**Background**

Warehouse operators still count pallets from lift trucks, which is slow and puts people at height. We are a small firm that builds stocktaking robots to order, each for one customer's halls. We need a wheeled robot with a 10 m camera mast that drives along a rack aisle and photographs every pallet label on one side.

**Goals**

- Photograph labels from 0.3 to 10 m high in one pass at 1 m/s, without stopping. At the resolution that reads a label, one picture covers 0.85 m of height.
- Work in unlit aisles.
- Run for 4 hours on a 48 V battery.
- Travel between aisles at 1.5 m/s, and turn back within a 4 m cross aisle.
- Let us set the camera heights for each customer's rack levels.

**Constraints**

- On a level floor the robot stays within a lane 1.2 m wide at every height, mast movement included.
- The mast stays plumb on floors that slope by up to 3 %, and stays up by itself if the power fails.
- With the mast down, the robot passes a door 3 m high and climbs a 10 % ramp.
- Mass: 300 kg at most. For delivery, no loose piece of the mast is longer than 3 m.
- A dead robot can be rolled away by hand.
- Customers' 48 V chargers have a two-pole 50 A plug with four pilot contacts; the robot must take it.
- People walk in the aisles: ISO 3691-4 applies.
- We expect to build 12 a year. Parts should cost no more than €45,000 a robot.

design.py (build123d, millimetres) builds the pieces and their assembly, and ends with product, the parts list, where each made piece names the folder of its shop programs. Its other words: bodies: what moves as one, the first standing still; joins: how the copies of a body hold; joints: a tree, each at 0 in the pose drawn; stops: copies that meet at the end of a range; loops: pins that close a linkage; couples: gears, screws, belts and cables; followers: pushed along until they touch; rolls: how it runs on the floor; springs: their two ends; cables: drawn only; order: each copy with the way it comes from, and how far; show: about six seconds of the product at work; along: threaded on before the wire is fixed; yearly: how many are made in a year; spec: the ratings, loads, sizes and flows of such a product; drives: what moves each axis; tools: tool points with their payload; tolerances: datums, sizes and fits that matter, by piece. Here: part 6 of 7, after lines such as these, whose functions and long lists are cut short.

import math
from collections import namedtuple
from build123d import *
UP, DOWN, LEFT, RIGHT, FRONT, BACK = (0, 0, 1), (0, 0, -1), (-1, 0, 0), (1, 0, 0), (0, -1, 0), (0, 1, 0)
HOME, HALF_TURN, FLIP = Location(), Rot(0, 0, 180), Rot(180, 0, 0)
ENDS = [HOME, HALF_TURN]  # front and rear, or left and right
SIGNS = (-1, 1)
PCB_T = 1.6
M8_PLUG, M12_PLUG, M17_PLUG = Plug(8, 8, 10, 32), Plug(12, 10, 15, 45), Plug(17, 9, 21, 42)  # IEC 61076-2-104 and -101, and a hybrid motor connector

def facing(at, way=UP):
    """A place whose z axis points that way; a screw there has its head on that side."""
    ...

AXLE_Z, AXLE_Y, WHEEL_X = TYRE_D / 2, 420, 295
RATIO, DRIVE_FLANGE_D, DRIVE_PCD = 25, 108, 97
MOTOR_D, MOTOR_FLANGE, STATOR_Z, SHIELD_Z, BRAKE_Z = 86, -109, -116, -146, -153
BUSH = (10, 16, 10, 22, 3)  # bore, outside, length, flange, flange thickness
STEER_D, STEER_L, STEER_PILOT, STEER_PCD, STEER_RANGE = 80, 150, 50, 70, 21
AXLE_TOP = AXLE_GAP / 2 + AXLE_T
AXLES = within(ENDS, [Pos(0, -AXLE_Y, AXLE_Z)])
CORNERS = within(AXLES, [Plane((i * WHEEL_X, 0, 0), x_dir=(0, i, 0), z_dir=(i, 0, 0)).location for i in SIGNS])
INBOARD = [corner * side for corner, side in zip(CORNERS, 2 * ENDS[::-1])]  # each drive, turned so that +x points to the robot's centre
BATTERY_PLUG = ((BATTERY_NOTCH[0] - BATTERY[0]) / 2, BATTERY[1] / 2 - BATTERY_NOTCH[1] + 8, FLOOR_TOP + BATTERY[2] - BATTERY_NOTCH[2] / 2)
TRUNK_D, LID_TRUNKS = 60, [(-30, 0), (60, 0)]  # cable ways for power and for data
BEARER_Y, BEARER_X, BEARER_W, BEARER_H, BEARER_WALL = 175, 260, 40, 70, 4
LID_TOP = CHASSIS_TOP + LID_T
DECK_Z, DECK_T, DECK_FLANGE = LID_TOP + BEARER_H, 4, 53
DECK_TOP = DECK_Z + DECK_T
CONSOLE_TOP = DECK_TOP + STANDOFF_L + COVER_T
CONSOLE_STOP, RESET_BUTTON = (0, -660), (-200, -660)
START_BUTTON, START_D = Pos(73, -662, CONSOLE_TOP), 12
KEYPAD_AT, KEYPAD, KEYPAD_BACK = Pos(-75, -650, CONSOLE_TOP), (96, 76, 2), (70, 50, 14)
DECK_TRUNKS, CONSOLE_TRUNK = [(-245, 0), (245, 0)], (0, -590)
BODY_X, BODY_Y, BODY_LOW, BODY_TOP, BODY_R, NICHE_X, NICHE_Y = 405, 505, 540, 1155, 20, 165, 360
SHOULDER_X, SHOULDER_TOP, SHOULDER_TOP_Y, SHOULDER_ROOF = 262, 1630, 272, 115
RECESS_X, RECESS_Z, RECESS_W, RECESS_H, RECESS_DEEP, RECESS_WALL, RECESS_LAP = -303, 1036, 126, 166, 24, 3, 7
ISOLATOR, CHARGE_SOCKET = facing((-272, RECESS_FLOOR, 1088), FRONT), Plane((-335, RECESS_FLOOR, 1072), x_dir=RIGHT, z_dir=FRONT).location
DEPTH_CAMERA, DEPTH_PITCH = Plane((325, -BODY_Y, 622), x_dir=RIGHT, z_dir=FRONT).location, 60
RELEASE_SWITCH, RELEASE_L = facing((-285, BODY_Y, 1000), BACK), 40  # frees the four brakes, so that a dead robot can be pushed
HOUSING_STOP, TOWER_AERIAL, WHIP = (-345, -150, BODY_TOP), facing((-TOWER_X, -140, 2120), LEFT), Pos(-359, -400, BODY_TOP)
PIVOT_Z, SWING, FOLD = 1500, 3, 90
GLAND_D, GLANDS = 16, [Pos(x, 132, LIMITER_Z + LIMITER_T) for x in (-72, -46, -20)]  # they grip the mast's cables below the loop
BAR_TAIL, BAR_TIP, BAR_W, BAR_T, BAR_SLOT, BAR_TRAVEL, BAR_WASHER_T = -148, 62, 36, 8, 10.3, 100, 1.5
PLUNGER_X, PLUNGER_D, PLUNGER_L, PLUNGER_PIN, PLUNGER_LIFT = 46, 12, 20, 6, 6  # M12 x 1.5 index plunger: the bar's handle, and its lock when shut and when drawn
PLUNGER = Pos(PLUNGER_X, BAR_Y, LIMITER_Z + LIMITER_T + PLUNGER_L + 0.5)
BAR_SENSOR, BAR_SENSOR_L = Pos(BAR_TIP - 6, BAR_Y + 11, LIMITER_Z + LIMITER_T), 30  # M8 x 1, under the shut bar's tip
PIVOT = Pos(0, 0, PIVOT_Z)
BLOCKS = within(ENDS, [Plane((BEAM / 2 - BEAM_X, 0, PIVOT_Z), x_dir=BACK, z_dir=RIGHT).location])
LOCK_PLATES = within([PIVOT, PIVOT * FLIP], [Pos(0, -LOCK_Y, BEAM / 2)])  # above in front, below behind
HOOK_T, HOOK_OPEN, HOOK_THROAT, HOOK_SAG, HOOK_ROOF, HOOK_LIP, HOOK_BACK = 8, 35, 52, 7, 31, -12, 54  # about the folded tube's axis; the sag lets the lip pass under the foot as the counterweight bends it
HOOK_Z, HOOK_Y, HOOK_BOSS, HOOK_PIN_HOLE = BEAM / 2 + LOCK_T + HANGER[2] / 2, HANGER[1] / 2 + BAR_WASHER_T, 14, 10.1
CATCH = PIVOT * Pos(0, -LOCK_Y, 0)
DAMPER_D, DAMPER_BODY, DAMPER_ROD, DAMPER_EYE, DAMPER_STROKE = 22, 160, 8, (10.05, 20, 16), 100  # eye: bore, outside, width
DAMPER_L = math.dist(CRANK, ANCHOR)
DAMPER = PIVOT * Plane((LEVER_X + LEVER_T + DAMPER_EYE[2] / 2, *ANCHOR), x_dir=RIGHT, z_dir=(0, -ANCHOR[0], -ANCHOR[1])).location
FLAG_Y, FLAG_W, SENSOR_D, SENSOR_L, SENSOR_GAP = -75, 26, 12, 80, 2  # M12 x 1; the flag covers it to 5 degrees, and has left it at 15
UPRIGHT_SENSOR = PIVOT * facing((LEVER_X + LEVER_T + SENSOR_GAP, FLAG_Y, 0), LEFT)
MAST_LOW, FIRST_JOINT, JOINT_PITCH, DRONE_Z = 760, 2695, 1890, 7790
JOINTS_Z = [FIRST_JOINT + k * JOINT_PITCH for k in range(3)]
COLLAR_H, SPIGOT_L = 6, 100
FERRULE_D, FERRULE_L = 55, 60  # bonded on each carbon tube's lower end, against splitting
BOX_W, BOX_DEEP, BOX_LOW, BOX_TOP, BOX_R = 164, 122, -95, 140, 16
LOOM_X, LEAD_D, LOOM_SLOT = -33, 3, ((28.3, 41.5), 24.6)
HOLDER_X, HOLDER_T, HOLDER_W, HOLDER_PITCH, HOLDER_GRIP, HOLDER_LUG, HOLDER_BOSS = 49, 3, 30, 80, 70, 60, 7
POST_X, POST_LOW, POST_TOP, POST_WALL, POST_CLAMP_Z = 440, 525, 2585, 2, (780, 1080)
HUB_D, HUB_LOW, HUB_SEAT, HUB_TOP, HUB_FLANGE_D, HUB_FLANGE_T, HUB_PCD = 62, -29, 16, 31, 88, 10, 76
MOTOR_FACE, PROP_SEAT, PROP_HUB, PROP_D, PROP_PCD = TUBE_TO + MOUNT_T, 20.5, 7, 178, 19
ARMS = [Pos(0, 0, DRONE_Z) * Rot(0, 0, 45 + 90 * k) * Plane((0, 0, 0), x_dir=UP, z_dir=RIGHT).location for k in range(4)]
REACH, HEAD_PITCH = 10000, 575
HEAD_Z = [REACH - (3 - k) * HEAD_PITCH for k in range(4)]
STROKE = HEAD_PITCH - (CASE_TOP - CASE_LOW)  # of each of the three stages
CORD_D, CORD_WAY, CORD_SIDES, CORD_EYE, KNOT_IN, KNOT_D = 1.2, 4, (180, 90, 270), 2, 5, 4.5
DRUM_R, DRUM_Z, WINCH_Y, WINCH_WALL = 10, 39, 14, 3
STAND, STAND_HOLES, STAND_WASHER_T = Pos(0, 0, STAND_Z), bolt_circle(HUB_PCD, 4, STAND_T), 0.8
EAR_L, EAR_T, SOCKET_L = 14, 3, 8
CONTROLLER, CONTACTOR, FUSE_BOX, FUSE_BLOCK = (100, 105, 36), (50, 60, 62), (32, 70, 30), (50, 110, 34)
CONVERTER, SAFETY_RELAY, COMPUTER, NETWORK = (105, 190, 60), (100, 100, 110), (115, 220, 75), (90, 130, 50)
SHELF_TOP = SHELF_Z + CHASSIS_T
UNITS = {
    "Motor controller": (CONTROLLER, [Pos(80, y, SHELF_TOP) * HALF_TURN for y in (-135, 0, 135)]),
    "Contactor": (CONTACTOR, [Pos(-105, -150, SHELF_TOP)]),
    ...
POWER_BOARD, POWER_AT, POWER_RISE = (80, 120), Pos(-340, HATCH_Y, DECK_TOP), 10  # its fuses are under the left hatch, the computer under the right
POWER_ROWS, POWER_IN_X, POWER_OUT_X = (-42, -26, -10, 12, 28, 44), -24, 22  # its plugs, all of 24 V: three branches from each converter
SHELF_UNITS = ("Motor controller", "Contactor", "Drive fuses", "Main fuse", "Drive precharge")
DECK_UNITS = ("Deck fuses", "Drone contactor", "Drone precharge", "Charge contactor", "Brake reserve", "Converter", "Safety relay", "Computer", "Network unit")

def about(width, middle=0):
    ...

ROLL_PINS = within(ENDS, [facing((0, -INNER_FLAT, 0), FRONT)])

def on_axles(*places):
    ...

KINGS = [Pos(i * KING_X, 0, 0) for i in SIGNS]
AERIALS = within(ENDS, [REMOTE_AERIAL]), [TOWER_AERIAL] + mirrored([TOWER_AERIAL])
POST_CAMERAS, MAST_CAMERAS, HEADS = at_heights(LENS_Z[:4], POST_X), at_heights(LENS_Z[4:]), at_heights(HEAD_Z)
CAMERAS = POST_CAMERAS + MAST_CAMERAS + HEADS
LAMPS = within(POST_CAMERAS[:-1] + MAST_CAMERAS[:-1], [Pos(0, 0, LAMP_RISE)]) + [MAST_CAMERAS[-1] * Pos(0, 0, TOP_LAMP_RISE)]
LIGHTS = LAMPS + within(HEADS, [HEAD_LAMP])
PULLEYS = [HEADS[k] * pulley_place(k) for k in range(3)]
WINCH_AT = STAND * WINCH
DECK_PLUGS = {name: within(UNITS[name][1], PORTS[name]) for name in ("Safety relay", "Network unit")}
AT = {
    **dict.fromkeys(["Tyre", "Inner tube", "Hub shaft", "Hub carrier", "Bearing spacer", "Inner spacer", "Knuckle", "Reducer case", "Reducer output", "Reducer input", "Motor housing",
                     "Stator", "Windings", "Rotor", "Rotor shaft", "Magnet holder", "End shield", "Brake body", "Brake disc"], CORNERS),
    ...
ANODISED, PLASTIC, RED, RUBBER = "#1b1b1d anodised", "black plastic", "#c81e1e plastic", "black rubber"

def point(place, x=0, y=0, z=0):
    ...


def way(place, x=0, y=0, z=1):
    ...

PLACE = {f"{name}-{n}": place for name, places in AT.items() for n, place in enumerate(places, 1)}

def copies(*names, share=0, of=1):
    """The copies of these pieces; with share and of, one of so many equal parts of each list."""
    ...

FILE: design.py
def on_length(names, low, high, x=0):
    """The copies that sit between two heights of the mast, or of the post at x."""
    return [copy for copy in copies(*names) if low < PLACE[copy].position.Z < high and abs(PLACE[copy].position.X - x) < BOX_W]


# What moves as one

WHEELS, ENDS_NAMED, STAGES = ("front left", "front right", "rear right", "rear left"), ("front", "rear"), ("Lower", "Middle", "Top")
CAMERA_PARTS = ("Camera", "Camera board", "Camera screw")
MAST_UNITS = ("Inertial unit", "Autopilot", "Mast switch", "Winch driver", "Speed controller")
FITTINGS = ("Camera case", "Case clamp screw", *CAMERA_PARTS, "Lamp holder", "Lamp clamp screw", "Lamp board", "Lamp screw", "Unit holder", "Holder clamp screw", "Holder unit screw", *MAST_UNITS,
            "Switch plug", "Port cap", "Head screw", "Pulley pin", "Home switch", "Home magnet", "Head switch", "Coiled cord")
BODIES = {"frame": ["Chassis floor-1"], "stop bar": copies("Stop bar", "Plunger body", "Plunger nut"), "bar lock": copies("Plunger pin")}
for k, end in enumerate(ENDS_NAMED):
    BODIES[f"{end} pitman"] = copies("Pitman arm", "Steering shaft", "Steering key", "Pitman washer", "Pitman screw", "Pitman pin", share=k, of=2)
for k, wheel in enumerate(WHEELS):
    BODIES[f"{wheel} knuckle"] = copies("Knuckle", "Hub carrier", "Hub bearing outer ring", "Bearing spacer", "Hub seal", "Reducer case", "Motor housing", "Stator", "Windings",
                                        "Rotor bearing outer ring", "End shield", "Brake body", "Brake screw", "Preload washer", "Shield screw", "Encoder board", "Encoder spacer", "Encoder screw",
                                        "Drive cover", "Drive lid", "Drive socket", "Drive socket nut", "Drive plug", "Drive cover screw",
                                        "Drive bolt", "King pin", "Steering arm", "Steering arm dowel", "Steering arm screw", "Steering arm pin", share=k, of=4)
    BODIES[f"{wheel} wheel"] = copies("Hub shaft", "Hub bearing inner ring", "Inner spacer", "Hub circlip", "Hub key", "Reducer output", "Rim half", "Tyre", "Inner tube", "Wheel bolt", "Rim bolt", "Rim nut", share=k, of=4)
    BODIES[f"{wheel} rotor"] = copies("Rotor shaft", "Rotor", "Rotor bearing inner ring", "Input key", "Reducer input", "Brake key", "Brake disc", "Magnet holder", "Encoder magnet", share=k, of=4)
    BODIES[f"{wheel} tie rod"] = copies("Tie rod", "Tie rod bush", share=k, of=4)
BODIES["gimbal ring"] = copies("Outer ring", "Pitch pin", "Pitch spacer", "Floating pitch pin", "Pitch bearing inner ring", "Roll bearing outer ring", "Fold lever", "Lever screw") + ["Damper pin-1"]
HOOKS_NAMED = [f"{end} hook" for end in ("outer", "inner")]
BODIES.update({name: copies("Fold hook", "Hook spacer", "Hook screw", share=k, of=2) for k, name in enumerate(HOOKS_NAMED)})
BODIES.update({"damper body": copies("Damper body"), "damper rod": copies("Damper rod")})
BODIES["mast"] = copies("Mast foot", "Inner ring", "Ring dowel", "Roll pin", "Roll bearing inner ring", "Buffer", "Mast plug", "Cross bolt", "Cross bolt nut", "Weight rod", "Counterweight", "Rod lock nut",
                        "Weight nut", "Foot spigot", "Spigot", "Mast tube", "Top mast tube", "Ferrule", "Joint pin", "Joint bolt", "Joint nut", "Junction shell", "Joint shell", "Shell screw",
                        "Drone hub", "Hub screw", "Drone arm", "Motor mount", "Drone arm screw", "Drone arm nut",
                        "Hub inertial unit", "Propeller motor base", "Propeller motor screw", "Telescope stand", "Stand screw", "Stand washer", "Stand nut", "Cable tie", "Base section", "Base head",
                        "Winch motor", "Winch screw") + on_length(FITTINGS, PIVOT_Z, HEAD_Z[0] + HEAD_PITCH / 2)
BODIES["drum"] = copies("Drum", "Winch shaft", "Drum screw")
for k in range(4):
    BODIES[f"propeller {k + 1}"] = copies("Propeller", "Propeller motor bell", "Propeller nut", share=k, of=4)
for k, stage in enumerate(STAGES):
    BODIES[f"{stage.lower()} stage"] = copies(f"{stage} section", f"{stage} slider", f"{stage} head") + on_length(FITTINGS, *about(HEAD_PITCH, HEAD_Z[k + 1]))
    BODIES[f"pulley {k + 1}"] = [f"Pulley-{k + 1}"]


def joined(how, firsts, seconds):
    """Joins in order; the shorter list's copies each take an equal run of the longer one's."""
    firsts, seconds = (copies(names) if isinstance(names, str) else names for names in (firsts, seconds))
    count = max(len(firsts), len(seconds))
    return [[firsts[n * len(firsts) // count], seconds[n * len(seconds) // count], how] for n in range(count)]


MAST_TUBES, PANELS = copies("Mast foot", "Mast tube", "Top mast tube"), copies("Front left panel", "Front right panel", "Rear right panel", "Rear left panel")
HOUSINGS, SPIGOTS, SHELLS = copies("Left housing", "Right housing"), copies("Foot spigot", "Spigot"), copies("Junction shell", "Joint shell")
TUBE_SPANS = list(zip([MAST_LOW] + JOINTS_Z, JOINTS_Z + [DRONE_Z]))
COLLARS = ("Camera case", "Lamp holder", "Unit holder")
# Screws in the drives, the steering, the gimbal and the drone that have no lock nut are set with medium thread locker.
# Bearings' inner rings and clinch nuts are drawn size on size; their grip lies in the shafts' k5 and in the nuts' knurls
JOINS = [
    *joined("press", "Hub bearing outer ring", "Hub carrier"), *joined("press", "Hub bearing inner ring", "Hub shaft"), *joined("press", "Hub seal", "Hub carrier"),
    *joined("snap", "Hub circlip", "Hub shaft"), *joined("press", "Hub key", "Hub shaft"), *joined("press", "Input key", "Rotor shaft"), *joined("press", "Brake key", "Rotor shaft"),
    *joined("press", "Rotor bearing inner ring", "Rotor shaft"),
    *joined("press", "Rotor bearing outer ring", "Motor housing")[::2],  # the rear one floats on its wave spring
    *joined("glue", "Stator", "Motor housing"), *joined("glue", "Rotor", "Rotor shaft"), *joined("glue", "Magnet holder", "Rotor shaft"), *joined("glue", "Encoder magnet", "Magnet holder"),
    *joined("press", "Lower king bush", "Lower axle plate"), *joined("press", "Upper king bush", "Upper axle plate"), *joined("press", "Tie rod bush", "Tie rod"),
    *joined("press", "Steering key", "Steering shaft"), *joined("press", "Steering arm dowel", "Knuckle"), *joined("press", "Steering arm dowel", "Steering arm"),
    *joined("weld", "Frame foot", "Frame leg"), *joined("weld", "Frame leg", "Frame rung"), *joined("weld", "Frame leg", "Gimbal beam"), *joined("weld", "Beam sleeve", "Gimbal beam"),
    *joined("press", "Pitch bearing outer ring", "Bearing block"), *joined("press", "Roll bearing outer ring", "Outer ring"),
    *joined("glue", "Inner ring", "Mast foot"), *joined("press", "Ring dowel", "Inner ring"), *joined("press", "Ring dowel", "Mast foot"),
    *joined("glue", "Ferrule", MAST_TUBES[1:]), *joined("press", "Joint pin", SPIGOTS), *joined("glue", "Buffer", "Mast foot"), *joined("glue", SPIGOTS, MAST_TUBES[:3]),
    *joined("clamp", SHELLS, MAST_TUBES[:3]), *joined("clamp", SHELLS, MAST_TUBES[1:]),
    *[[collar, tube, "clamp"] for tube, span in zip(MAST_TUBES, TUBE_SPANS) for collar in on_length(COLLARS, *span)],
    *joined("clamp", on_length(COLLARS, POST_LOW, POST_TOP, POST_X) + copies("Post clamp"), "Camera post"), *joined("press", "Post plug", "Camera post"),
    *joined("glue", "Drone hub", "Top mast tube"), *joined("glue", "Drone arm", "Drone hub"), *joined("glue", copies("Base section", "Hub inertial unit"), "Telescope stand"),
    *joined("glue", "Top head", "Top section"), *joined("glue", "Home switch", "Base head"), *joined("glue", "Home magnet", "Lower head"), *[[f"{stage} slider-1", f"{stage} section-1", "glue"] for stage in STAGES],
    *[join for name in ("Pulley pin", "Head switch", "Coiled cord") for join in joined("glue", name, copies("Base head", "Lower head", "Middle head"))],
    *joined("glue", "Grille", HOUSINGS), *joined("glue", "Recess", "Front left panel"), *joined("glue", "Keypad", "Console"), *joined("glue", "Edge trim", copies("Left shoulder", "Right shoulder")),
    *joined("press", "Floor clinch nut", "Chassis floor"), *joined("press", copies("Shelf clinch nut", "Unit clinch nut"), "Shelf"), *joined("press", "Deck clinch nut", "Deck"),
    *joined("press", "Side clinch nut", "Chassis side"), *joined("press", "Rail clinch nut", "Chassis side"), *joined("press", "Door clinch nut", "Chassis side"),
    *joined("press", "Bumper clinch nut", "Bumper plate"), *joined("press", "Hood clinch nut", "Chassis end"),
    *[[tie, tube, "tie"] for tube, span in zip(MAST_TUBES, TUBE_SPANS) for tie in on_length(["Cable tie"], *span)],
    *joined("snap", "Post grommet", "Right housing"), *joined("snap", "Inlet grommet", "Camera post"), *joined("glue", "Lead bush", "Camera post"),
    *joined("snap", "Shelf grommet", "Shelf"), *joined("snap", "Lid grommet", "Chassis lid"), *joined("snap", "Deck grommet", "Deck"), *joined("snap", "End grommet", "Chassis end"), *joined("snap", "Bumper grommet", "Bumper plate"),
    *joined("press", "Panel clinch nut", PANELS), *joined("press", "Housing clinch nut", HOUSINGS), *joined("press", "Hatch clinch nut", HOUSINGS),
    *joined("press", "Post clinch nut", "Post gusset"), *joined("press", "Shoulder clinch nut", copies("Left shoulder", "Right shoulder")), *joined("press", "Tower clinch nut", "Tower front"),
]

# Axes


def hinge(name, on, moves, place, **more):
    return {"name": name, "type": "hinge", "on": on, "moves": moves, "at": point(place), "axis": way(place), **more}


JOINTS = [{"name": "stop bar", "type": "slide", "on": "frame", "moves": "stop bar", "at": point(PLACE["Stop bar-1"]), "axis": LEFT, "range": [0, BAR_TRAVEL],
           "after": {"bar lock": PLUNGER_LIFT}, "holds_by": ["Plunger pin-1", "Swing limiter-1"]},
          {"name": "bar lock", "type": "slide", "on": "stop bar", "moves": "bar lock", "at": point(PLUNGER), "axis": UP, "range": [0, PLUNGER_LIFT], "holds_by": ["Plunger body-1", "Plunger pin-1"]}]
LOOPS, COUPLES, DRIVES = [], [], []
for k, end in enumerate(ENDS_NAMED):
    JOINTS.append(hinge(f"{end} steering", "frame", f"{end} pitman", AXLES[k] * Pos(0, 0, AXLE_TOP), range=[-STEER_RANGE, STEER_RANGE]))
    DRIVES.append({"joint": f"{end} steering", "by": copies("Steering motor", "Steering shaft", share=k, of=2), "rated": 40, "peak": 80, "speed": 120})
for k, wheel in enumerate(WHEELS):
    JOINTS += [hinge(f"{wheel} king pin", "frame", f"{wheel} knuckle", on_axles(*KINGS)[k]),
               hinge(f"{wheel} tie rod", f"{ENDS_NAMED[k // 2]} pitman", f"{wheel} tie rod", AT["Pitman pin"][k] * Pos(0, 0, BUSH[2] / 2)),
               hinge(f"{wheel} wheel", f"{wheel} knuckle", f"{wheel} wheel", CORNERS[k]),
               hinge(f"{wheel} rotor", f"{wheel} knuckle", f"{wheel} rotor", CORNERS[k] * Pos(0, 0, STATOR_Z))]
    LOOPS.append({"between": [f"{wheel} tie rod", f"{wheel} knuckle"], "at": point(AT["Steering arm pin"][k], z=BUSH[2] / 2), "axis": UP})
    COUPLES.append({"follows": f"{wheel} rotor", "drive": f"{wheel} wheel", "ratio": -RATIO, "between": copies("Reducer input", "Reducer output", share=k, of=4), "unit": True})
    DRIVES.append({"joint": f"{wheel} wheel", "by": copies("Stator", "Rotor", share=k, of=4), "rated": 28, "peak": 75, "speed": 540, "brake": True})
# At work the shut stop bar ends the fold at +3 degrees. Folded, the mast lies in both lock plates' Vs, and the hooks keep it from swinging back.
JOINTS += [hinge("fold", "frame", "gimbal ring", facing(PIVOT.position, LEFT), range=[-SWING, FOLD], after={"stop bar": BAR_TRAVEL}, holds_by="load"),
           hinge("sway", "gimbal ring", "mast", facing(PIVOT.position, BACK), range=[-SWING, SWING], holds_by="load"),
           hinge("winch", "mast", "drum", WINCH_AT * FLIP, range=[-round(math.degrees(STROKE / DRUM_R)), 0])]
DRIVES.append({"joint": "winch", "by": copies("Winch motor", "Winch shaft"), "rated": 0.5, "peak": 1.5, "speed": 180})
JOINTS += [*[hinge(name, "frame", name, CATCH * facing((0, j * (HOOK_Y + HOOK_T / 2), HOOK_Z), FRONT), range=[0, HOOK_OPEN]) for j, name in zip(SIGNS, HOOKS_NAMED)],
           hinge("damper swing", "frame", "damper body", facing(DAMPER.position, RIGHT)),
           {"name": "damper stroke", "type": "slide", "on": "damper body", "moves": "damper rod", "at": point(DAMPER, z=DAMPER_BODY), "axis": way(DAMPER)}]
LOOPS.append({"between": ["damper rod", "gimbal ring"], "at": point(DAMPER, z=DAMPER_L), "axis": RIGHT})
for k in range(4):
    JOINTS.append(hinge(f"propeller {k + 1}", "mast", f"propeller {k + 1}", ARMS[k] * Pos(0, 0, MOTOR_FACE)))
    DRIVES.append({"joint": f"propeller {k + 1}", "by": copies("Propeller motor base", "Propeller motor bell", share=k, of=4), "rated": 0.12, "peak": 0.3, "speed": 120000})
# The stages come down by their weight until the home switch stops the winch; its encoder counts from there, and its current limit guards the top stops.
CARRIERS = ["mast"] + [f"{stage.lower()} stage" for stage in STAGES]
for k, stage in enumerate(CARRIERS[1:]):
    JOINTS += [{"name": stage, "type": "slide", "on": CARRIERS[k], "moves": stage, "at": point(HEADS[k]), "axis": UP, "range": [-STROKE, 0]},
               hinge(f"pulley {k + 1}", CARRIERS[k], f"pulley {k + 1}", PULLEYS[k])]
    COUPLES.append({"follows": stage, "drive": CARRIERS[k] if k else "winch", "ratio": 1 if k else STROKE / round(math.degrees(STROKE / DRUM_R)), "cable": True})
HEAD_COPIES = copies("Base head", "Lower head", "Middle head", "Top head")
STOPS_MET = [
    *[{"joint": f"{end} steering", "at": j * STEER_RANGE, "between": [f"Pitman arm-{k + 1}", f"Axle post-{4 * k + 3 - j}"]} for k, end in enumerate(ENDS_NAMED) for j in SIGNS],
    *[{"joint": "stop bar", "at": at, "between": ["Stop bar-1", pin]} for at, pin in zip((0, BAR_TRAVEL), copies("Bar pin"))],
    {"joint": "fold", "at": -SWING, "between": ["Buffer-1", "Swing limiter-1"]}, {"joint": "fold", "at": FOLD, "between": ["Mast foot-1", "Lock plate-2"]},
    *[{"joint": name, "at": at, "between": [f"{piece}-{k + 1}", other]} for k, name in enumerate(HOOKS_NAMED) for at, piece, other in ((0, "Hook spacer", "Lock plate-1"), (HOOK_OPEN, "Fold hook", "Gimbal beam-2"))],
    *[{"joint": "sway", "at": j * SWING, "between": ["Buffer-1", "Swing limiter-1"]} for j in SIGNS],
    *[{"joint": CARRIERS[k + 1], "at": at, "between": [copy, HEAD_COPIES[k]]} for k in range(3) for at, copy in ((0, f"{STAGES[k]} slider-1"), (-STROKE, HEAD_COPIES[k + 1]))],
]

# Order of assembly


def put(names, side=None, travel=0, **share):
    """One step; names are pieces, copies or groups."""
    names = [copy for name in ([names] if isinstance(names, str) else names) for copy in (copies(name, **share) if name in AT else [name])]
    return {"put": names, **({"from": list(side), "travel": travel} if side else {})}


def fit(names, travel=0, **share):
    """Steps that bring screws, nuts and bushes in along their own axes; a negative travel, from the other side."""
    by_way = {}
    for copy in put(names, **share)["put"]:
        by_way.setdefault(tuple(way(PLACE[copy], z=math.copysign(1, travel))), []).append(copy)
    return [put(batch, side, abs(travel)) for side, batch in by_way.items()]


def group(name, *steps):
    return {"group": name, "steps": list(steps)}


def bearing(name, n):
    return [f"{name} bearing {ring} ring-{n}" for ring in ("outer", "inner")]


def drive_steps(k):
    own, wheel = {"share": k, "of": 4}, WHEELS[k]
    out, inward = way(CORNERS[k]), way(CORNERS[k], z=-1)
    return [
        group(f"{wheel} rotor", put("Rotor shaft", **own), put("Rotor", inward, 80, **own), put(bearing("Rotor", 2 * k + 2), inward, 50), put("Brake key", UP, 10, **own)),
        group(f"{wheel} cover", put("Drive cover", **own), *fit("Drive socket", 20, **own), *fit("Drive socket nut", 15, **own)),
        group(f"{wheel} motor", put("Motor housing", **own), put(bearing("Rotor", 2 * k + 1), inward, 50), put(["Stator", "Windings"], inward, 45, **own), put(f"@{wheel} rotor", inward, 70),
              put("Preload washer", inward, 50, **own), put("End shield", inward, 50, **own), *fit("Shield screw", 45, **own), put(["Brake body", "Brake disc"], inward, 40, **own), *fit("Brake screw", 45, **own),
              put("Magnet holder", inward, 30, **own), put("Encoder magnet", inward, 10, **own), *fit("Encoder spacer", -15, **own), put("Encoder board", inward, 20, **own), *fit("Encoder screw", 20, **own), put("Input key", UP, 10, **own)),
        # The shaft stands on its flange, and each bearing is pressed home by both its rings at once.
        group(f"{wheel} hub", put("Hub carrier", **own), put("Hub seal", out, 15, **own), put("Hub shaft", out, 100, **own), put(bearing("Hub", 2 * k + 1), inward, 85),
              put(["Inner spacer", "Bearing spacer"], inward, 75, **own), put(bearing("Hub", 2 * k + 2), inward, 60), put("Hub circlip", inward, 30, **own), *fit("Hub key", 10, **own)),
        group(f"{wheel} drive", put("Knuckle", **own), put(f"@{wheel} hub", out, 40), put(["Reducer case", "Reducer output", "Reducer input"], inward, 45, **own), put(f"@{wheel} motor", inward, 30),
              *fit("Drive bolt", 160, **own), put(f"@{wheel} cover", way(INBOARD[k], *RIGHT), 50), put("Drive lid", way(INBOARD[k], *LEFT), 50, **own), *fit("Drive cover screw", 15, **own),
              put("Steering arm", UP, 50, **own), *fit("Steering arm dowel", 40, **own), *fit("Steering arm screw", 60, **own)),
        group(f"{wheel} tie rod", put("Tie rod", **own), *fit("Tie rod bush", 15, **own)),
        group(f"{wheel} wheel", put(["Tyre", "Inner tube"], **own), *fit([f"Rim half-{2 * k + 1}"], 80), *fit([f"Rim half-{2 * k + 2}"], 80),
              *fit("Rim bolt", 60, **own), *fit("Rim nut", 60, **own)),
    ]


def axle_steps(k):
    own, end, corners = {"share": k, "of": 2}, ENDS_NAMED[k], (2 * k, 2 * k + 1)
    return [
        group(f"{end} steering", put("Upper axle plate", **own), *fit("Upper king bush", 15, **own), put(["Steering motor", "Steering shaft"], UP, 65, **own), *fit("Steering motor screw", 60, **own),
              *fit("Steering key", 10, **own), put("Pitman arm", DOWN, 35, **own), *fit("Pitman washer", 10, **own), *fit("Pitman screw", 25, **own)),
        group(f"{end} axle", put("Lower axle plate", **own), *fit("Lower king bush", 15, **own), put("Axle post", UP, 20, **own), *fit("Lower post washer", 10, **own), *fit("Lower post screw", 30, **own), put(f"@{end} steering", UP, 70),
              *fit("Upper post washer", 10, **own), *fit("Upper post screw", 30, **own), *[put(f"@{WHEELS[n]} drive", way(CORNERS[n]), 160) for n in corners], *fit("King pin", 30, **own),
              put([f"@{WHEELS[n]} tie rod" for n in corners], UP, 40), *fit(["Pitman pin", "Steering arm pin"], 40, **own)),
    ]


def end_steps(k):
    own, end, ahead = {"share": k, "of": 2}, ENDS_NAMED[k], way(ENDS[k], *FRONT)
    return [
        group(f"{end} bumper", put("Bumper plate", **own), *fit("Bumper clinch nut", 5, **own), *fit("Bumper grommet", 10, **own),
              put("Safety edge", ahead, 20, **own), *fit("Edge screw", 20, **own), put("Lidar", DOWN, 60, **own), *fit("Lidar screw", 20, **own), *fit("Lidar plug", 15, **own),
              put("Guard post", DOWN, 50, **own), put("Lidar guard", DOWN, 50, **own), *fit("Guard screw", 20, **own)),
        group(f"{end} end", put("Chassis end", **own), *fit("Hood clinch nut", 5, **own), *fit("End grommet", 10, **own),
              put(f"@{end} bumper", ahead, 30), *fit("Bumper screw", 20, **own), put("Lidar hood", UP, 90, **own), *fit("Hood screw", 40, **own),
              *fit("Sonar", 50, **own), *fit("Sonar nut", 50, **own), put("Sonar unit", way(ENDS[k], *BACK), 30, **own), *fit("Sonar unit screw", 15, **own),
              *fit([f"Aerial-{k + 1}"], 20), *fit([f"Aerial nut-{k + 1}"], 20)),
        put(f"@{end} end", ahead, 80), *fit("End screw", 20, **own),
    ]


def trestle_steps(k):
    own, side = {"share": k, "of": 2}, ("left", "right")[k]
    inward, legs = way(BLOCKS[k]), copies("Frame leg", share=k, of=2)
    return [
        group(f"{side} block", put("Bearing block", **own), put(bearing("Pitch", k + 1), way(BLOCKS[k], z=-1), 15)),
        group(f"{side} trestle", put("Gimbal beam", **own), *fit("Beam sleeve", 60, **own), put(legs, DOWN, 20), put("Frame rung", inward, 150, **own), put("Frame foot", DOWN, 20, **own), put(f"@{side} block", inward, 150),
              *fit("Block screw", 70, **own), *([put("Damper stay", inward, 150), *fit("Stay screw", 70)] if k else [])),
    ]


def lock_plate_steps(k, end):
    own = {"share": k, "of": 2}
    catch = [put("Hook hanger", UP, 10), *fit("Hanger screw", 35), *fit("Hook washer", 10), put(["Fold hook-1"], FRONT, 10), put(["Fold hook-2"], BACK, 10), *fit(["Hook pin", "Hook lock"], 30),
             put(copies("Hook spacer"), UP, 30), *fit("Hook screw", 20)]
    return [group(f"{end} lock plate", put("Lock plate", **own), *fit("Lock cheek", -10, **own), *fit("Cheek screw", 20, **own), *([] if k else catch)), put(f"@{end} lock plate", way(LOCK_PLATES[k]), 30 if k else 120)]


def stop_button_steps(n):
    return [put([f"Stop button body-{n}", f"Stop button head-{n}"], UP, 25), put([f"Stop button nut-{n}"], DOWN, 25), put([f"Stop button contacts-{n}"], DOWN, 25)]


def camera_steps(n):
    return [put([f"Camera-{n}"], RIGHT, 40), put([f"Camera board-{n}"], RIGHT, 60), *fit("Camera screw", 60, share=n - 1, of=len(CAMERAS))]


def lamp_steps(n):
    own = {"share": n - 1, "of": len(LIGHTS)}
    return [put("Lamp board", RIGHT, 10, **own), *fit("Lamp screw", 15, **own)]


def fitting_steps(low, high, x=0):
    """Cameras, lamps and units are built on the bench and threaded on from the tube's top, the lowest first."""
    steps = []
    for collar in sorted(on_length(COLLARS, low, high, x), key=lambda copy: PLACE[copy].position.Z):
        kind, n = collar.split("-")
        own, z = {"share": int(n) - 1, "of": len(AT[kind])}, PLACE[collar].position.Z
        if kind == "Camera case":
            build, screw = camera_steps(int(n)), "Case clamp screw"
        elif kind == "Lamp holder":
            build, screw = lamp_steps(int(n)), "Lamp clamp screw"
        else:
            build, screw = [*fit(on_length(MAST_UNITS, z - 1, z + 1), 10), *fit("Holder unit screw", 45, **own), *fit(on_length(["Switch plug", "Port cap"], *about(HOLDER_PITCH, z)), 15)], "Holder clamp screw"
        steps += [group(collar.lower(), put([collar]), *build), put(f"@{collar.lower()}", UP, high - z + SPIGOT_L), *fit(screw, 40, **own)]
    return steps + [{"put": [tie], "in_place": "tied"} for tie in on_length(["Cable tie"], low, high, x)]


def arm_steps(k):
    own, out = {"share": k, "of": 4}, way(ARMS[k])
    return [
        group(f"thruster {k + 1}", put("Motor mount", **own), put(["Propeller motor base", "Propeller motor bell"], out, 10, **own), *fit("Propeller motor screw", 60, **own)),
        put("Drone arm", out, 30, **own), put(f"@thruster {k + 1}", out, 60), *fit("Drone arm screw", 45, **own), *fit("Drone arm nut", 15, **own),
        put("Propeller", out, 25, **own), *fit("Propeller nut", 15, **own),
    ]


def head_steps(k):
    pulley = [put([f"Pulley-{k + 1}"], way(Rot(0, 0, CORD_SIDES[k]), *RIGHT), 25), *fit([f"Pulley pin-{k + 1}"], 25)] if k < 3 else []
    homing = [[put("Home switch", UP, 25)], [put("Home magnet", DOWN, 10)], [], []][k]
    switch = [put([f"Head switch-{k + 1}"], RIGHT, 40)] if k < 3 else []
    return [put([HEAD_COPIES[k]]), *switch, *camera_steps(len(CAMERAS) - 3 + k), *lamp_steps(len(LAMPS) + 1 + k), *pulley, *homing]


def telescope_steps():
    """From the top down: each head goes over the section above before that one gets its slider, and the next section comes up round the slider."""
    steps = [put("Top section"), put("@top head", UP, 45)]
    for k, stage, below in ((2, "Top", "Middle"), (1, "Middle", "Lower"), (0, "Lower", "Base")):
        steps += [put(f"@{below.lower()} head", DOWN, 170), put(f"{stage} slider", DOWN, 240), put(f"{below} section", DOWN, 150), *fit("Head screw", 15, share=k, of=3)]
    heads = [group(copy[:-2].lower(), *head_steps(k)) for k, copy in enumerate(HEAD_COPIES)]
    stand = group("stand", put("Telescope stand"), put(["Winch motor", "Winch shaft"], way(WINCH_AT, z=-1), 25), *fit("Winch screw", 20), *fit("Drum", 20), *fit("Drum screw", 15),
                  put("Hub inertial unit", DOWN, 10))
    return [*heads, stand, group("telescope", *steps, put("@stand", DOWN, 80), {"put": copies("Coiled cord"), "in_place": "threaded"})]


def stand_bolt_steps():
    """Washers and nuts are laid in from the side; each screw comes up beside the tube."""
    steps = []
    for n, hole in enumerate(STAND_HOLES):
        out = [round(v / (HUB_PCD / 2)) for v in point(hole)[:2]] + [0]
        steps += [put([copy], out, 100) for copy in (f"Stand washer-{n + 1}", f"Stand nut-{n + 1}", f"Stand washer-{n + 5}")]
        steps.append({"put": [f"Stand screw-{n + 1}"], "path": [[0, 0, -60], [300 * v for v in out]]})
    return steps


def spigot_steps(k):
    return [put([SPIGOTS[k]], UP, SPIGOT_L + 10), *fit([f"Joint pin-{k + 1}"], 55)]


def mast_steps():
    steps = []
    for k in range(3):
        own = {"share": k, "of": 3}
        top = spigot_steps(k + 1) if k < 2 else [put("@drone", UP, 60), *fit("Hub screw", 15), put("@telescope", UP, 20), *stand_bolt_steps()]
        steps += [group(f"mast length {k + 1}", put([MAST_TUBES[k + 1]]), put("Ferrule", DOWN, FERRULE_L + 10, **own), *fitting_steps(*TUBE_SPANS[k + 1]), *top), put(f"@mast length {k + 1}", UP, SPIGOT_L + 10),
                  *fit("Joint bolt", 70, **own), *fit("Joint nut", 15, **own), put([SHELLS[2 * k]], FRONT, 50), put([SHELLS[2 * k + 1]], BACK, 50), *fit("Shell screw", 70, **own)]
    return steps

def cover_steps():
    steps = []
    for k, panel in enumerate(PANELS):
        extras = [[put("@recess", BACK, 80), *fit("Isolator handle", 40), *fit("Isolator screw", 40)], [put("Depth camera", FRONT, 10), *fit("Depth camera screw", 15)], [],
                  [*fit("Release switch", 50), *fit(["Panel nut-3"], 50)]][k]
        steps += [group(panel[:-2].lower(), put([panel]), *fit("Panel clinch nut", 5, share=k, of=4), *extras), put(f"@{panel[:-2].lower()}", way(ENDS[k // 2], *FRONT), 200) if k > 1 else put(f"@{panel[:-2].lower()}", UP, 1100)]
    steps += [*fit("Panel foot screw", 20), put(copies("Centre panel"), UP, 800), *fit("Centre panel screw", 20)]
    for k, (side, out) in enumerate((("Left", LEFT), ("Right", RIGHT))):
        own, inward = {"share": k, "of": 2}, (RIGHT, LEFT)[k]
        extras = fit("Hatch clinch nut", 5, **own) + [[*stop_button_steps(2), *fit("Whip base", 20), *fit("Whip nut", 20)], fit("Post grommet", 10)][k]
        steps += [group(f"{side} housing", put(f"{side} housing"), *fit("Housing clinch nut", 5, **own), put("Grille", inward, 10, **own), *extras), put(f"@{side} housing", out, 260),
                  group(f"{side} shoulder", put(f"{side} shoulder"), *fit("Shoulder clinch nut", 5, **own), put("Edge trim", inward, 15, **own)),
                  {"put": [f"@{side} shoulder"], "path": [[0, 0, 55], [420 * out[0], 0, 0]]}, *fit("Shoulder cover screw", 20, **own),
                  group(f"{side} tower side", put(f"{side} tower side"), *fit([f"Aerial-{k + 3}"], 20), *fit([f"Aerial nut-{k + 3}"], 20)), put(f"@{side} tower side", out, 260), *fit("Tower screw", 20, **own)]
    return steps + [*fit("Housing screw", 20), put(["Hatch-1"], LEFT, 10), put(["Hatch-2"], RIGHT, 10), *fit("Hatch screw", 20),
                    group("tower front", put("Tower front"), *fit("Tower clinch nut", 5)), put("@tower front", FRONT, 200), *fit(["Tower front screw", "Tower wing screw"], 20)]


ORDER = [
    *[step for k in range(4) for step in drive_steps(k)], *axle_steps(0), *axle_steps(1),
    group("shelf", put("Shelf"), *fit(["Shelf clinch nut", "Unit clinch nut"], 5), *fit("Shelf grommet", 10), put(SHELF_UNITS, UP, 50), *fit("Shelf unit screw", 70)),
    *[group(f"side {k + 1}", put("Chassis side", share=k, of=2), *fit(["Side clinch nut", "Rail clinch nut", "Door clinch nut"], 5, share=k, of=2)) for k in range(2)],
    put("@shelf"), put("@side 1", LEFT, 50), put("@side 2", RIGHT, 50), *fit("Shelf screw", 20),
    group("floor", put("Chassis floor"), *fit("Floor clinch nut", 5), put("Cable clip", UP, 20), *fit("Clip screw", 20)), put("@floor", DOWN, 60), *fit("Floor screw", 20),
    put([f"@{end} axle" for end in ENDS_NAMED], DOWN, 320), *fit("Axle bolt", 210), *fit("Drive plug", 15),
    *[step for k, wheel in enumerate(WHEELS) for step in (put(f"@{wheel} wheel", way(CORNERS[k]), 80), *fit("Wheel bolt", 60, share=k, of=4))],
    *end_steps(0), *end_steps(1), put("Chassis lid", UP, 20), *fit("Lid screw", 20), *fit("Lid grommet", 10), put(["Bearer", "Pillar"], UP, 20), *fit("Bearer screw", 90),
    group("deck", put("Deck"), *fit("Deck clinch nut", 5), *fit("Deck grommet", 10), put("Console standoff", UP, 20), *fit("Standoff screw", 20)), put("@deck", UP, 40), *fit("Pillar bolt", 100),
    # With the robot on its wheels, the battery slides in and out through the left door; both doors open on the shelf's units too.
    put("Battery", LEFT, 420), *fit("Battery screw", 20), put(["Chassis door-1"], LEFT, 20), put(["Chassis door-2"], RIGHT, 20), *fit("Door screw", 20),
    group("limiter", put("Swing limiter"), put("Stop bar", UP, 10), *fit("Bar washer", 10), *fit("Bar pin", 30), *fit("Bar pin nut", 15),
          *fit("Bar sensor", -15), *fit("Bar sensor nut", 35), *fit("Gland", 15), *fit("Gland nut", 15)),
    *trestle_steps(0), *trestle_steps(1),
    group("support frame", put("@left trestle"), put("@limiter", RIGHT, 150), put("@right trestle", RIGHT, 150), *fit("Limiter screw", 40), *fit("Limiter nut", 15)),
    put("@support frame", UP, 150), *[put("Nut plate", out, 220, share=k, of=2) for k, out in enumerate((LEFT, RIGHT))], *fit("Foot bolt", 30),
    group("gusset", put("Post gusset"), *fit("Post clinch nut", 5)), put("@gusset", UP, 80), *fit("Gusset screw", 20),
    put(DECK_UNITS, UP, 120), *fit("Deck unit screw", 120), *fit("Unit plug", 12), *fit("Board standoff", 20), put("Power board", UP, 20), *fit("Board screw", 20),
    group("outer ring", put("Outer ring"), *[put(bearing("Roll", n + 1), way(ROLL_PINS[n]), 15) for n in range(2)], put("Fold lever", UP, 50), *fit("Lever screw", 60)),
    group("mast foot", put("Mast foot"), put("Buffer", DOWN, 420), put("Inner ring", UP, 1240), *fit("Ring dowel", 80), put("@outer ring", UP, 1240), *fit("Roll pin", 45), put("Mast plug", DOWN, 90),
          *fit("Cross bolt", 70), *fit("Cross bolt nut", 15), put("Weight rod", DOWN, 50), put("Rod lock nut", DOWN, 200), put(["Weight nut-1"], DOWN, 160),
          *[put([disc], DOWN, 140) for disc in copies("Counterweight")[::-1]], put(["Weight nut-2"], DOWN, 40),
          put(["Damper body", "Damper rod"], RIGHT, 40), *fit(["Damper pin-1"], 45), *fitting_steps(*TUBE_SPANS[0]), *spigot_steps(0)),
    put("Pitch spacer", LEFT, 20), {"put": ["@mast foot"], "path": [[0, 0, 20], [0, -900, 0]], "aside": {"Stop bar-1": [-BAR_TRAVEL, 0, 0]}}, *fit(["Pitch pin", "Floating pitch pin"], 90),
    put("Damper washer", BACK, 30), *fit(["Damper pin-2"], 45), put("Upright sensor nut", UP, 50), *fit("Upright sensor", -90),
    *fit("Plunger nut", 10), *fit(["Plunger body", "Plunger pin"], 35),
    *[step for k, end in enumerate(ENDS_NAMED) for step in lock_plate_steps(k, end)], *fit("Lock screw", 70), *fit("Lock nut", 15),
    group("console", put("Console"), *stop_button_steps(1), *fit("Reset button", 40), *fit(["Panel nut-1"], 55),
          *fit("Start button", 30), *fit("Start button nut", 30), *fit("Keypad", 20)), put("@console", UP, 70), *fit("Console screw", 20),
    group("drone", put("Drone hub"), *[step for k in range(4) for step in arm_steps(k)]), *telescope_steps(), *mast_steps(),
    group("recess", put("Recess"), put("Isolator", BACK, 45), *fit(["Panel nut-2"], 40), put("Charge socket", FRONT, 30), *fit("Charge socket screw", 40)), *cover_steps(),
    group("post", put("Camera post"), *fit("Lead bush", -10), *fitting_steps(POST_LOW, POST_TOP, POST_X), *fit("Post plug", 20), *fit("Inlet grommet", 10), put(["Post clamp-2", "Post clamp-4"], LEFT, 40), put(["Post clamp-1", "Post clamp-3"], RIGHT, 40)),
    put("Socket cap", FRONT, 30), put("@post", RIGHT, 60), *fit("Post washer", 10), *fit("Post bolt", 90),
]

# Electrics
#   48 V, 100 A: battery, main fuse, isolator, in single cores of 25 mm2. Behind the isolator stand the contactor and the deck fuses; each fuse block has a negative bar.
#   48 V drives, 60 A peak: contactor, drive fuses (30, 15, 30 A), a cable of 2 x 4 mm2 to each of three two-channel controllers. The front and the rear one each run two hub motors
#     (20 A peak) with their 24 V brakes (0.5 A), Hall sensors and encoder boards, through one hybrid cable and plug a wheel; the middle one runs the two steering motors
#     (8 A peak) and reads their absolute encoders. CAN from the computer, STO from the safety relay and 24 V from the brake reserve reach the middle one, and two link cables the others.
#   48 V drone, 30 A: deck fuses, two drone contactors in series, 2 x 4 mm2 up the mast to the four-channel speed controller, and three phases from it to each propeller motor
#     (8 A each rated, 20 A peak; a correction takes two motors, 13 A from the battery). It loses 12 W at most, which its finned case in the open air gives off at 36 K.
#   Precharge: a relay and 47 ohms (1.1 A) bridge the contactor and the second drone contactor, and let each close only once its far side has 90 % of the battery's voltage.
#   48 V, 15 A each: deck fuses, front and rear converter.
#   48 V charging, 30 A: charging socket, charge contactor with its 40 A fuse, the battery's side of the isolator; the robot charges locked off. The charger's 24 V close that contactor
#     through two pilot contacts, so the empty socket is dead. A bridge in the plug joins two more, which the safety relay reads: no drive starts with the plug in.
#   24 V front, 20 A: power board: 7.5 A to the mast (two switches, whose ports are limited to 1 A and feed eight cameras with their boards and lamps, each by a lead of its own, and at 2 A
#     the telescope's four, from head switch to head switch; autopilot; both inertial units; winch driver with winch motor (1.5 A), encoder and home switch), 5 A to the network unit
#     (which feeds the post's four cameras likewise), 2 A to the console. A lamp draws 80 mA at most; its flash comes from a reservoir.
#   24 V rear, 20 A: power board: 7.5 A to the computer and its depth camera, 5 A to the safety relay (lidars, bumpers, sensors, coils), 5 A through the brake reserve to the controllers,
#   Data: Ethernet from the network unit to the computer, lidars, post and mast; CAN from the computer to the controllers and sonars, to the keypad, and in the mast's 24 V cable
#     to the autopilot, inertial units, winch driver and speed controller. The autopilot damps swing and whip by the hub's inertial unit, and reads the foot's lean from the other.
#   Stop circuit: two stop buttons, two bumpers, the lidars' fields and the radio stop go to the safety relay in two channels. It orders all drives to brake, and after a second drops STO
#     (the winch driver's too), the contactor and both drone contactors, and with them all eleven drives. It resets only when each contactor's mirror contact shows it open.
#   Fold interlock: the contactor and the drone contactors close only while the upright sensor finds the mast standing and the bar sensor finds the stop bar shut.
#     With the mast folded the propellers are dead, the winch works, and the robot only creeps at 0.3 m/s while the radio stop's enabling button is held.
# The loom's plugs inside the joints' shells and its splices are left out


def cable(d, *runs, finish=RUBBER, bend=0):
    """Each run is a body, a place, and corners of the cable's way about that place; each corner is rounded to the bend's radius, or as far as its legs allow."""
    bend = bend or 4 * max(d, LEAD_D)
    bodies, corners = zip(*[(body, Vector(point(place, *at))) for body, place, *points in runs for at in points])
    legs = [b - a for a, b in zip(corners, corners[1:])]
    ahead = [leg.normalized() for leg in legs]
    turns = [0, *[(b - a).length / (b + a).length for a, b in zip(ahead, ahead[1:])], 0]  # the tangent of half of each corner's angle
    room = [leg.length / (a + b) if a + b else bend for leg, a, b in zip(legs, turns, turns[1:])]
    spots = [(bodies[0], corners[0], ahead[0])]
    for k in range(1, len(legs)):
        before, after, secant = ahead[k - 1], ahead[k], math.hypot(1, turns[k])
        cut = min(bend, room[k - 1], room[k]) * turns[k]
        for off, heading in ((before * -cut, before), ((after - before) * (cut * secant / (2 + 2 * secant)), (before + after).normalized()), (after * cut, after)):
            if min((corners[k] + off - other).length for other in (spots[-1][1], corners[-1])) > 1:
                spots.append((bodies[k], corners[k] + off, heading))
    spots.append((bodies[-1], corners[-1], ahead[-1]))
    return {"d": d, "finish": finish, "through": [[body, [round(v, 2) for v in at], [round(v, 3) for v in heading]] for body, at, heading in spots]}


def fixed(*points, place=HOME):
    return ("frame", place, *points)


def on_mast(*points, place=HOME):
    return ("mast", place, *points)


def laid(d, *points):
    return cable(d, fixed(*points))


def plug(name, y, lead=20, top=0, n=0):
    """A cable's end in a unit's socket, so far along y from the unit's middle; with top, it comes down from that height."""
    (w, _, h), places = UNITS[name]
    corner, socket = (point(Pos(0, y, 0) * places[n], w / 2 + SOCKET_L + out, 0, h / 2) for out in (lead, 0))
    return [(*corner[:2], top), corner, socket] if top else [corner, socket]


def out_of(*socket, **more):
    return plug(*socket, **more)[::-1]


def trunk(layer, y, low, high, side=0):
    """From a height in the chassis up through the lid, along under the deck, and up through it to a height in the left or the right housing."""
    first, last = (hole[side][0] - SIGNS[side] * layer for hole in (LID_TRUNKS, DECK_TRUNKS))
    level = (LID_TOP + DECK_Z) / 2 + layer
    return [(first, y, low), (first, y, level), (last, y, level), (last, y, high)]


def from_plug(place, lead=18, top=0, size=M8_PLUG):
    """Out of a round plug; with top, on up to that height."""
    end, corner = (point(place, z=size.length + out) for out in (0, lead))
    return [end, corner, (*corner[:2], top)] if top else [end, corner]


def relay(port, top):
    return from_plug(DECK_PLUGS["Safety relay"][port], 19, top)


def network(port, top):
    return from_plug(DECK_PLUGS["Network unit"][port], 19, top)


def from_relay(port, y, low):
    top = DECK_TOP + SAFETY_RELAY[2] + 25 + 6 * port
    return relay(port, top) + trunk(-11, y, low, top)[::-1]


def from_network(port, y, top, low):
    return network(port, top) + trunk(-12, y, low, top, side=1)[::-1]


def under_deck(y, left, right):
    """From a height in the left housing to a height in the right one."""
    x, level = DECK_TRUNKS[1][0] - 8, DECK_Z - 16
    return [(-x, y, left), (-x, y, level), (x, y, level), (x, y, right)]


def to_console(x, y, top, across):
    """From a height in a housing down through the deck, round the bearer's end and the pillar, and up into the console."""
    level, past = DECK_Z - 27 - y, x + math.copysign(12, x)
    return [(x, y, top), (x, y, level), (past, -BEARER_Y - 55, level), (0.7 * x, -AXLE_Y - 50, level), (across, CONSOLE_TRUNK[1], level), (across, CONSOLE_TRUNK[1], DECK_TOP + 17)]


def from_board(row, top, x=POWER_OUT_X):
    """Up from a plug of the power board."""
    plug_x, plug_y, low = point(POWER_AT, x, POWER_ROWS[row], POWER_RISE + PCB_T + 1)
    return [(plug_x, plug_y, low), (plug_x, plug_y, top)]


def behind_isolator(x, y):
    return [point(ISOLATOR, x, y, -RECESS_WALL - 40 - out) for out in (70, 0)]


def from_battery(side, clear):
    x, y, z = BATTERY_PLUG
    return [(x + 15 * side, y, z), (x + 15 * side, clear, z)]


STEER_PLUG_Y, STEER_PLUG_Z = AXLE_Y - STEER_D / 2 + 7, AXLE_Z + AXLE_TOP + STEER_L - 11
KEYPAD_LOW = CONSOLE_TOP - KEYPAD_BACK[2]
CABLES = [
    # 48 V
    laid(12, *from_battery(1, 200), (-38, 256, 284), (-38, 256, 367), *plug("Main fuse", 15, 43)),
    laid(12, *from_battery(-1, 256), (-110, 256, 402), (-48, 150, 402), *plug("Drive fuses", 34, 43)),
    laid(12, *out_of("Main fuse", -15, 62), *trunk(-1, -2, 425, 805), *behind_isolator(12, 6)),
    laid(12, *out_of("Contactor", -15, 52), *trunk(-1, -16, 420, 745), *behind_isolator(-10, -10)),
    laid(12, *out_of("Contactor", 15, 37), *plug("Drive fuses", -32, 37)),
    laid(12, out_of("Drive fuses", 6)[0], *trunk(10, -9, SHELF_TOP + FUSE_BLOCK[2] / 2, 725), *plug("Deck fuses", 18, 38, 725)),
    laid(12, *out_of("Deck fuses", 32, 38, 790), (-300, -120, 930), *behind_isolator(-12, 8)),
    *[laid(9, *out_of("Drive fuses", y, lead), *plug("Motor controller", into, 34, n=k)) for k, (y, lead, into) in enumerate(((-20, 56, 25), (-10, 30, -22), (20, 62, -25)))],
    laid(4, *out_of("Drive precharge", 0, 14, 425), *plug("Contactor", 7, 13, 425)),
    laid(9, *out_of("Deck fuses", -32, 29), *plug("Drone contactor", 15, 29)),
    laid(9, out_of("Drone contactor", -17)[0], plug("Drone contactor", 17, n=1)[-1]),
    laid(4, *out_of("Drone precharge", 0, 13, 620), *plug("Drone contactor", 7, 13, 620, 1)),
    laid(9, *out_of("Charge contactor", -17, 28, 700), (-335, -400, 1087), point(CHARGE_SOCKET, 0, 15, 0)),
    laid(7, *out_of("Charge contactor", 17, 23, 700), *behind_isolator(12, -8)),
    laid(7, *out_of("Charge contactor", 6, 23, 780), (-325, -300, 780), (-325, 330, 780), *plug("Deck fuses", 5, 30, 780)),
    *[laid(7, *out_of("Deck fuses", y, 23, top), (x, 230, top), (x, 30 - 260 * (1 - k), top), *plug("Converter", -10, 23, top, k)) for k, (y, x, top) in enumerate(((-7, -345, 674), (-18, -335, 664)))],
    # 24 V
    *[laid(7, *out_of("Converter", -35, 23, top, k), (x, -20 - 260 * (1 - k), top), *from_board(1 + 3 * k, top, POWER_IN_X)[::-1]) for k, (x, top) in enumerate(((-364, 686), (-378, 696)))],
    laid(5, *from_board(1, 684), *under_deck(12, 684, 640), *network(8, 640)[::-1]),
    laid(5, *from_board(2, 707), *to_console(-264, 8, 707, -12), (-60, -640, DECK_TOP + 19), (-60, -640, KEYPAD_LOW)),
    laid(7, *from_board(3, 695), *under_deck(4, 695, 630), *plug("Computer", -55, 24, 630)),
    laid(5, *from_board(4, 672), *relay(17, 672)[::-1]),
    laid(5, *from_board(5, 750), (-290, -150, 750), *plug("Brake reserve", 7, 16, 750)),
    laid(5, *out_of("Brake reserve", 20, 16, 714), *trunk(0, 12, 404, 714)[::-1], *plug("Motor controller", 14, 16, 404, 1)),
    laid(5, *out_of("Brake reserve", -20, 16, 820), (-350, -200, 860), (-350, 300, 960), *[point(RELEASE_SWITCH, z=-RELEASE_L - out) for out in (40, 0)]),
    # Stop circuit
    laid(5, *from_relay(0, 7, 412), *plug("Motor controller", 7, 16, 412, 1)),
    laid(5, *from_relay(1, 1, 415), *plug("Contactor", 0, 17, 415)),
    laid(5, *relay(6, 716), *to_console(-264, 0, 716, 0), (0, CONSOLE_STOP[1] + 19, DECK_TOP + 17)),
    laid(5, *relay(7, 708), *under_deck(19, 708, 645), *plug("Computer", -37, 24, 645)),
    laid(3, *relay(8, 736), (-280, 40, 736), *plug("Brake reserve", -7, 16, 736)),
    laid(3, *relay(9, 765), (-300, 40, 765), (-300, -330, 765), *plug("Charge contactor", -5, 14, 765)),
    laid(3, *relay(10, 800), (-370, -250, 960), point(WHIP, z=-70), point(WHIP, z=-12)),
    laid(5, *relay(11, 810), (*HOUSING_STOP[:2], 1040), (*HOUSING_STOP[:2], BODY_TOP - 47)),
    laid(3, *relay(12, 830), (-150, 100, 1030), (95, 100, 1060), (95, -20, 1060), *[point(BAR_SENSOR, z=-BAR_SENSOR_L - out) for out in (22, 0)]),
    laid(3, *relay(13, 830), (-150, 106, 1030), (160.5, 106, 1060), (160.5, FLAG_Y, 1060), (160.5, FLAG_Y, PIVOT_Z), point(UPRIGHT_SENSOR, z=-SENSOR_L)),
    laid(3, *relay(14, 830), (-150, 145, 1000), (-30, 145, 1040), point(GLANDS[2], z=-35)),
    *[laid(4, *relay(15 + n, 660 + 5 * n), *plug("Drone contactor", -2, 14, 660 + 5 * n, n)) for n in range(2)],
    laid(3, (-10, CONSOLE_STOP[1], CONSOLE_TOP - 43), (*RESET_BUTTON, CONSOLE_TOP - 43), (*RESET_BUTTON, CONSOLE_TOP - 32)),
    # Data
    laid(3, point(START_BUTTON, z=-20), point(START_BUTTON, z=-36), (30, -630, KEYPAD_LOW + 5), (KEYPAD_AT.position.X + KEYPAD_BACK[0] / 2, -630, KEYPAD_LOW + 5)),
    laid(3, *out_of("Computer", -30, 24, 652), *to_console(264, -8, 652, 12), (-48, -634, DECK_TOP + 24), (-48, -634, KEYPAD_LOW)),
    laid(6, *out_of("Computer", -70, 24, 615), *network(0, 615)[::-1]),
    laid(5, *out_of("Computer", -45, 24, 638), *trunk(-3, -8, 420, 638, 1)[::-1], *plug("Motor controller", 0, 16, 420, 1)),
    laid(4, point(DEPTH_CAMERA), point(DEPTH_CAMERA, z=-25), (262, -420, 660), (255, 100, 660), *plug("Computer", -23, 24, 660)),
    laid(3, *out_of("Computer", -15, 24, 700), (205, 135, 870), (110, 140, 1000), (10, 140, 1040), point(GLANDS[2], z=-35)),
]
# The tower's aerial leads come down outside the frame; the left one crosses behind the mast, clear of the foot's swing to the front
for i, port, aerial, crossing in zip(SIGNS, (2, 3), AERIALS[1], ([(-130, 90, 1075), (200, 90, 1075)], [(200, 80, 1040)])):
    CABLES.append(laid(3, point(aerial, z=-12), point(aerial, z=-30), (i * 138, -120, SHOULDER_TOP - 25), (i * 160.5, -110, 1540), (i * 160.5, -110, 1075), *crossing, *network(port, 760)[::-1]))
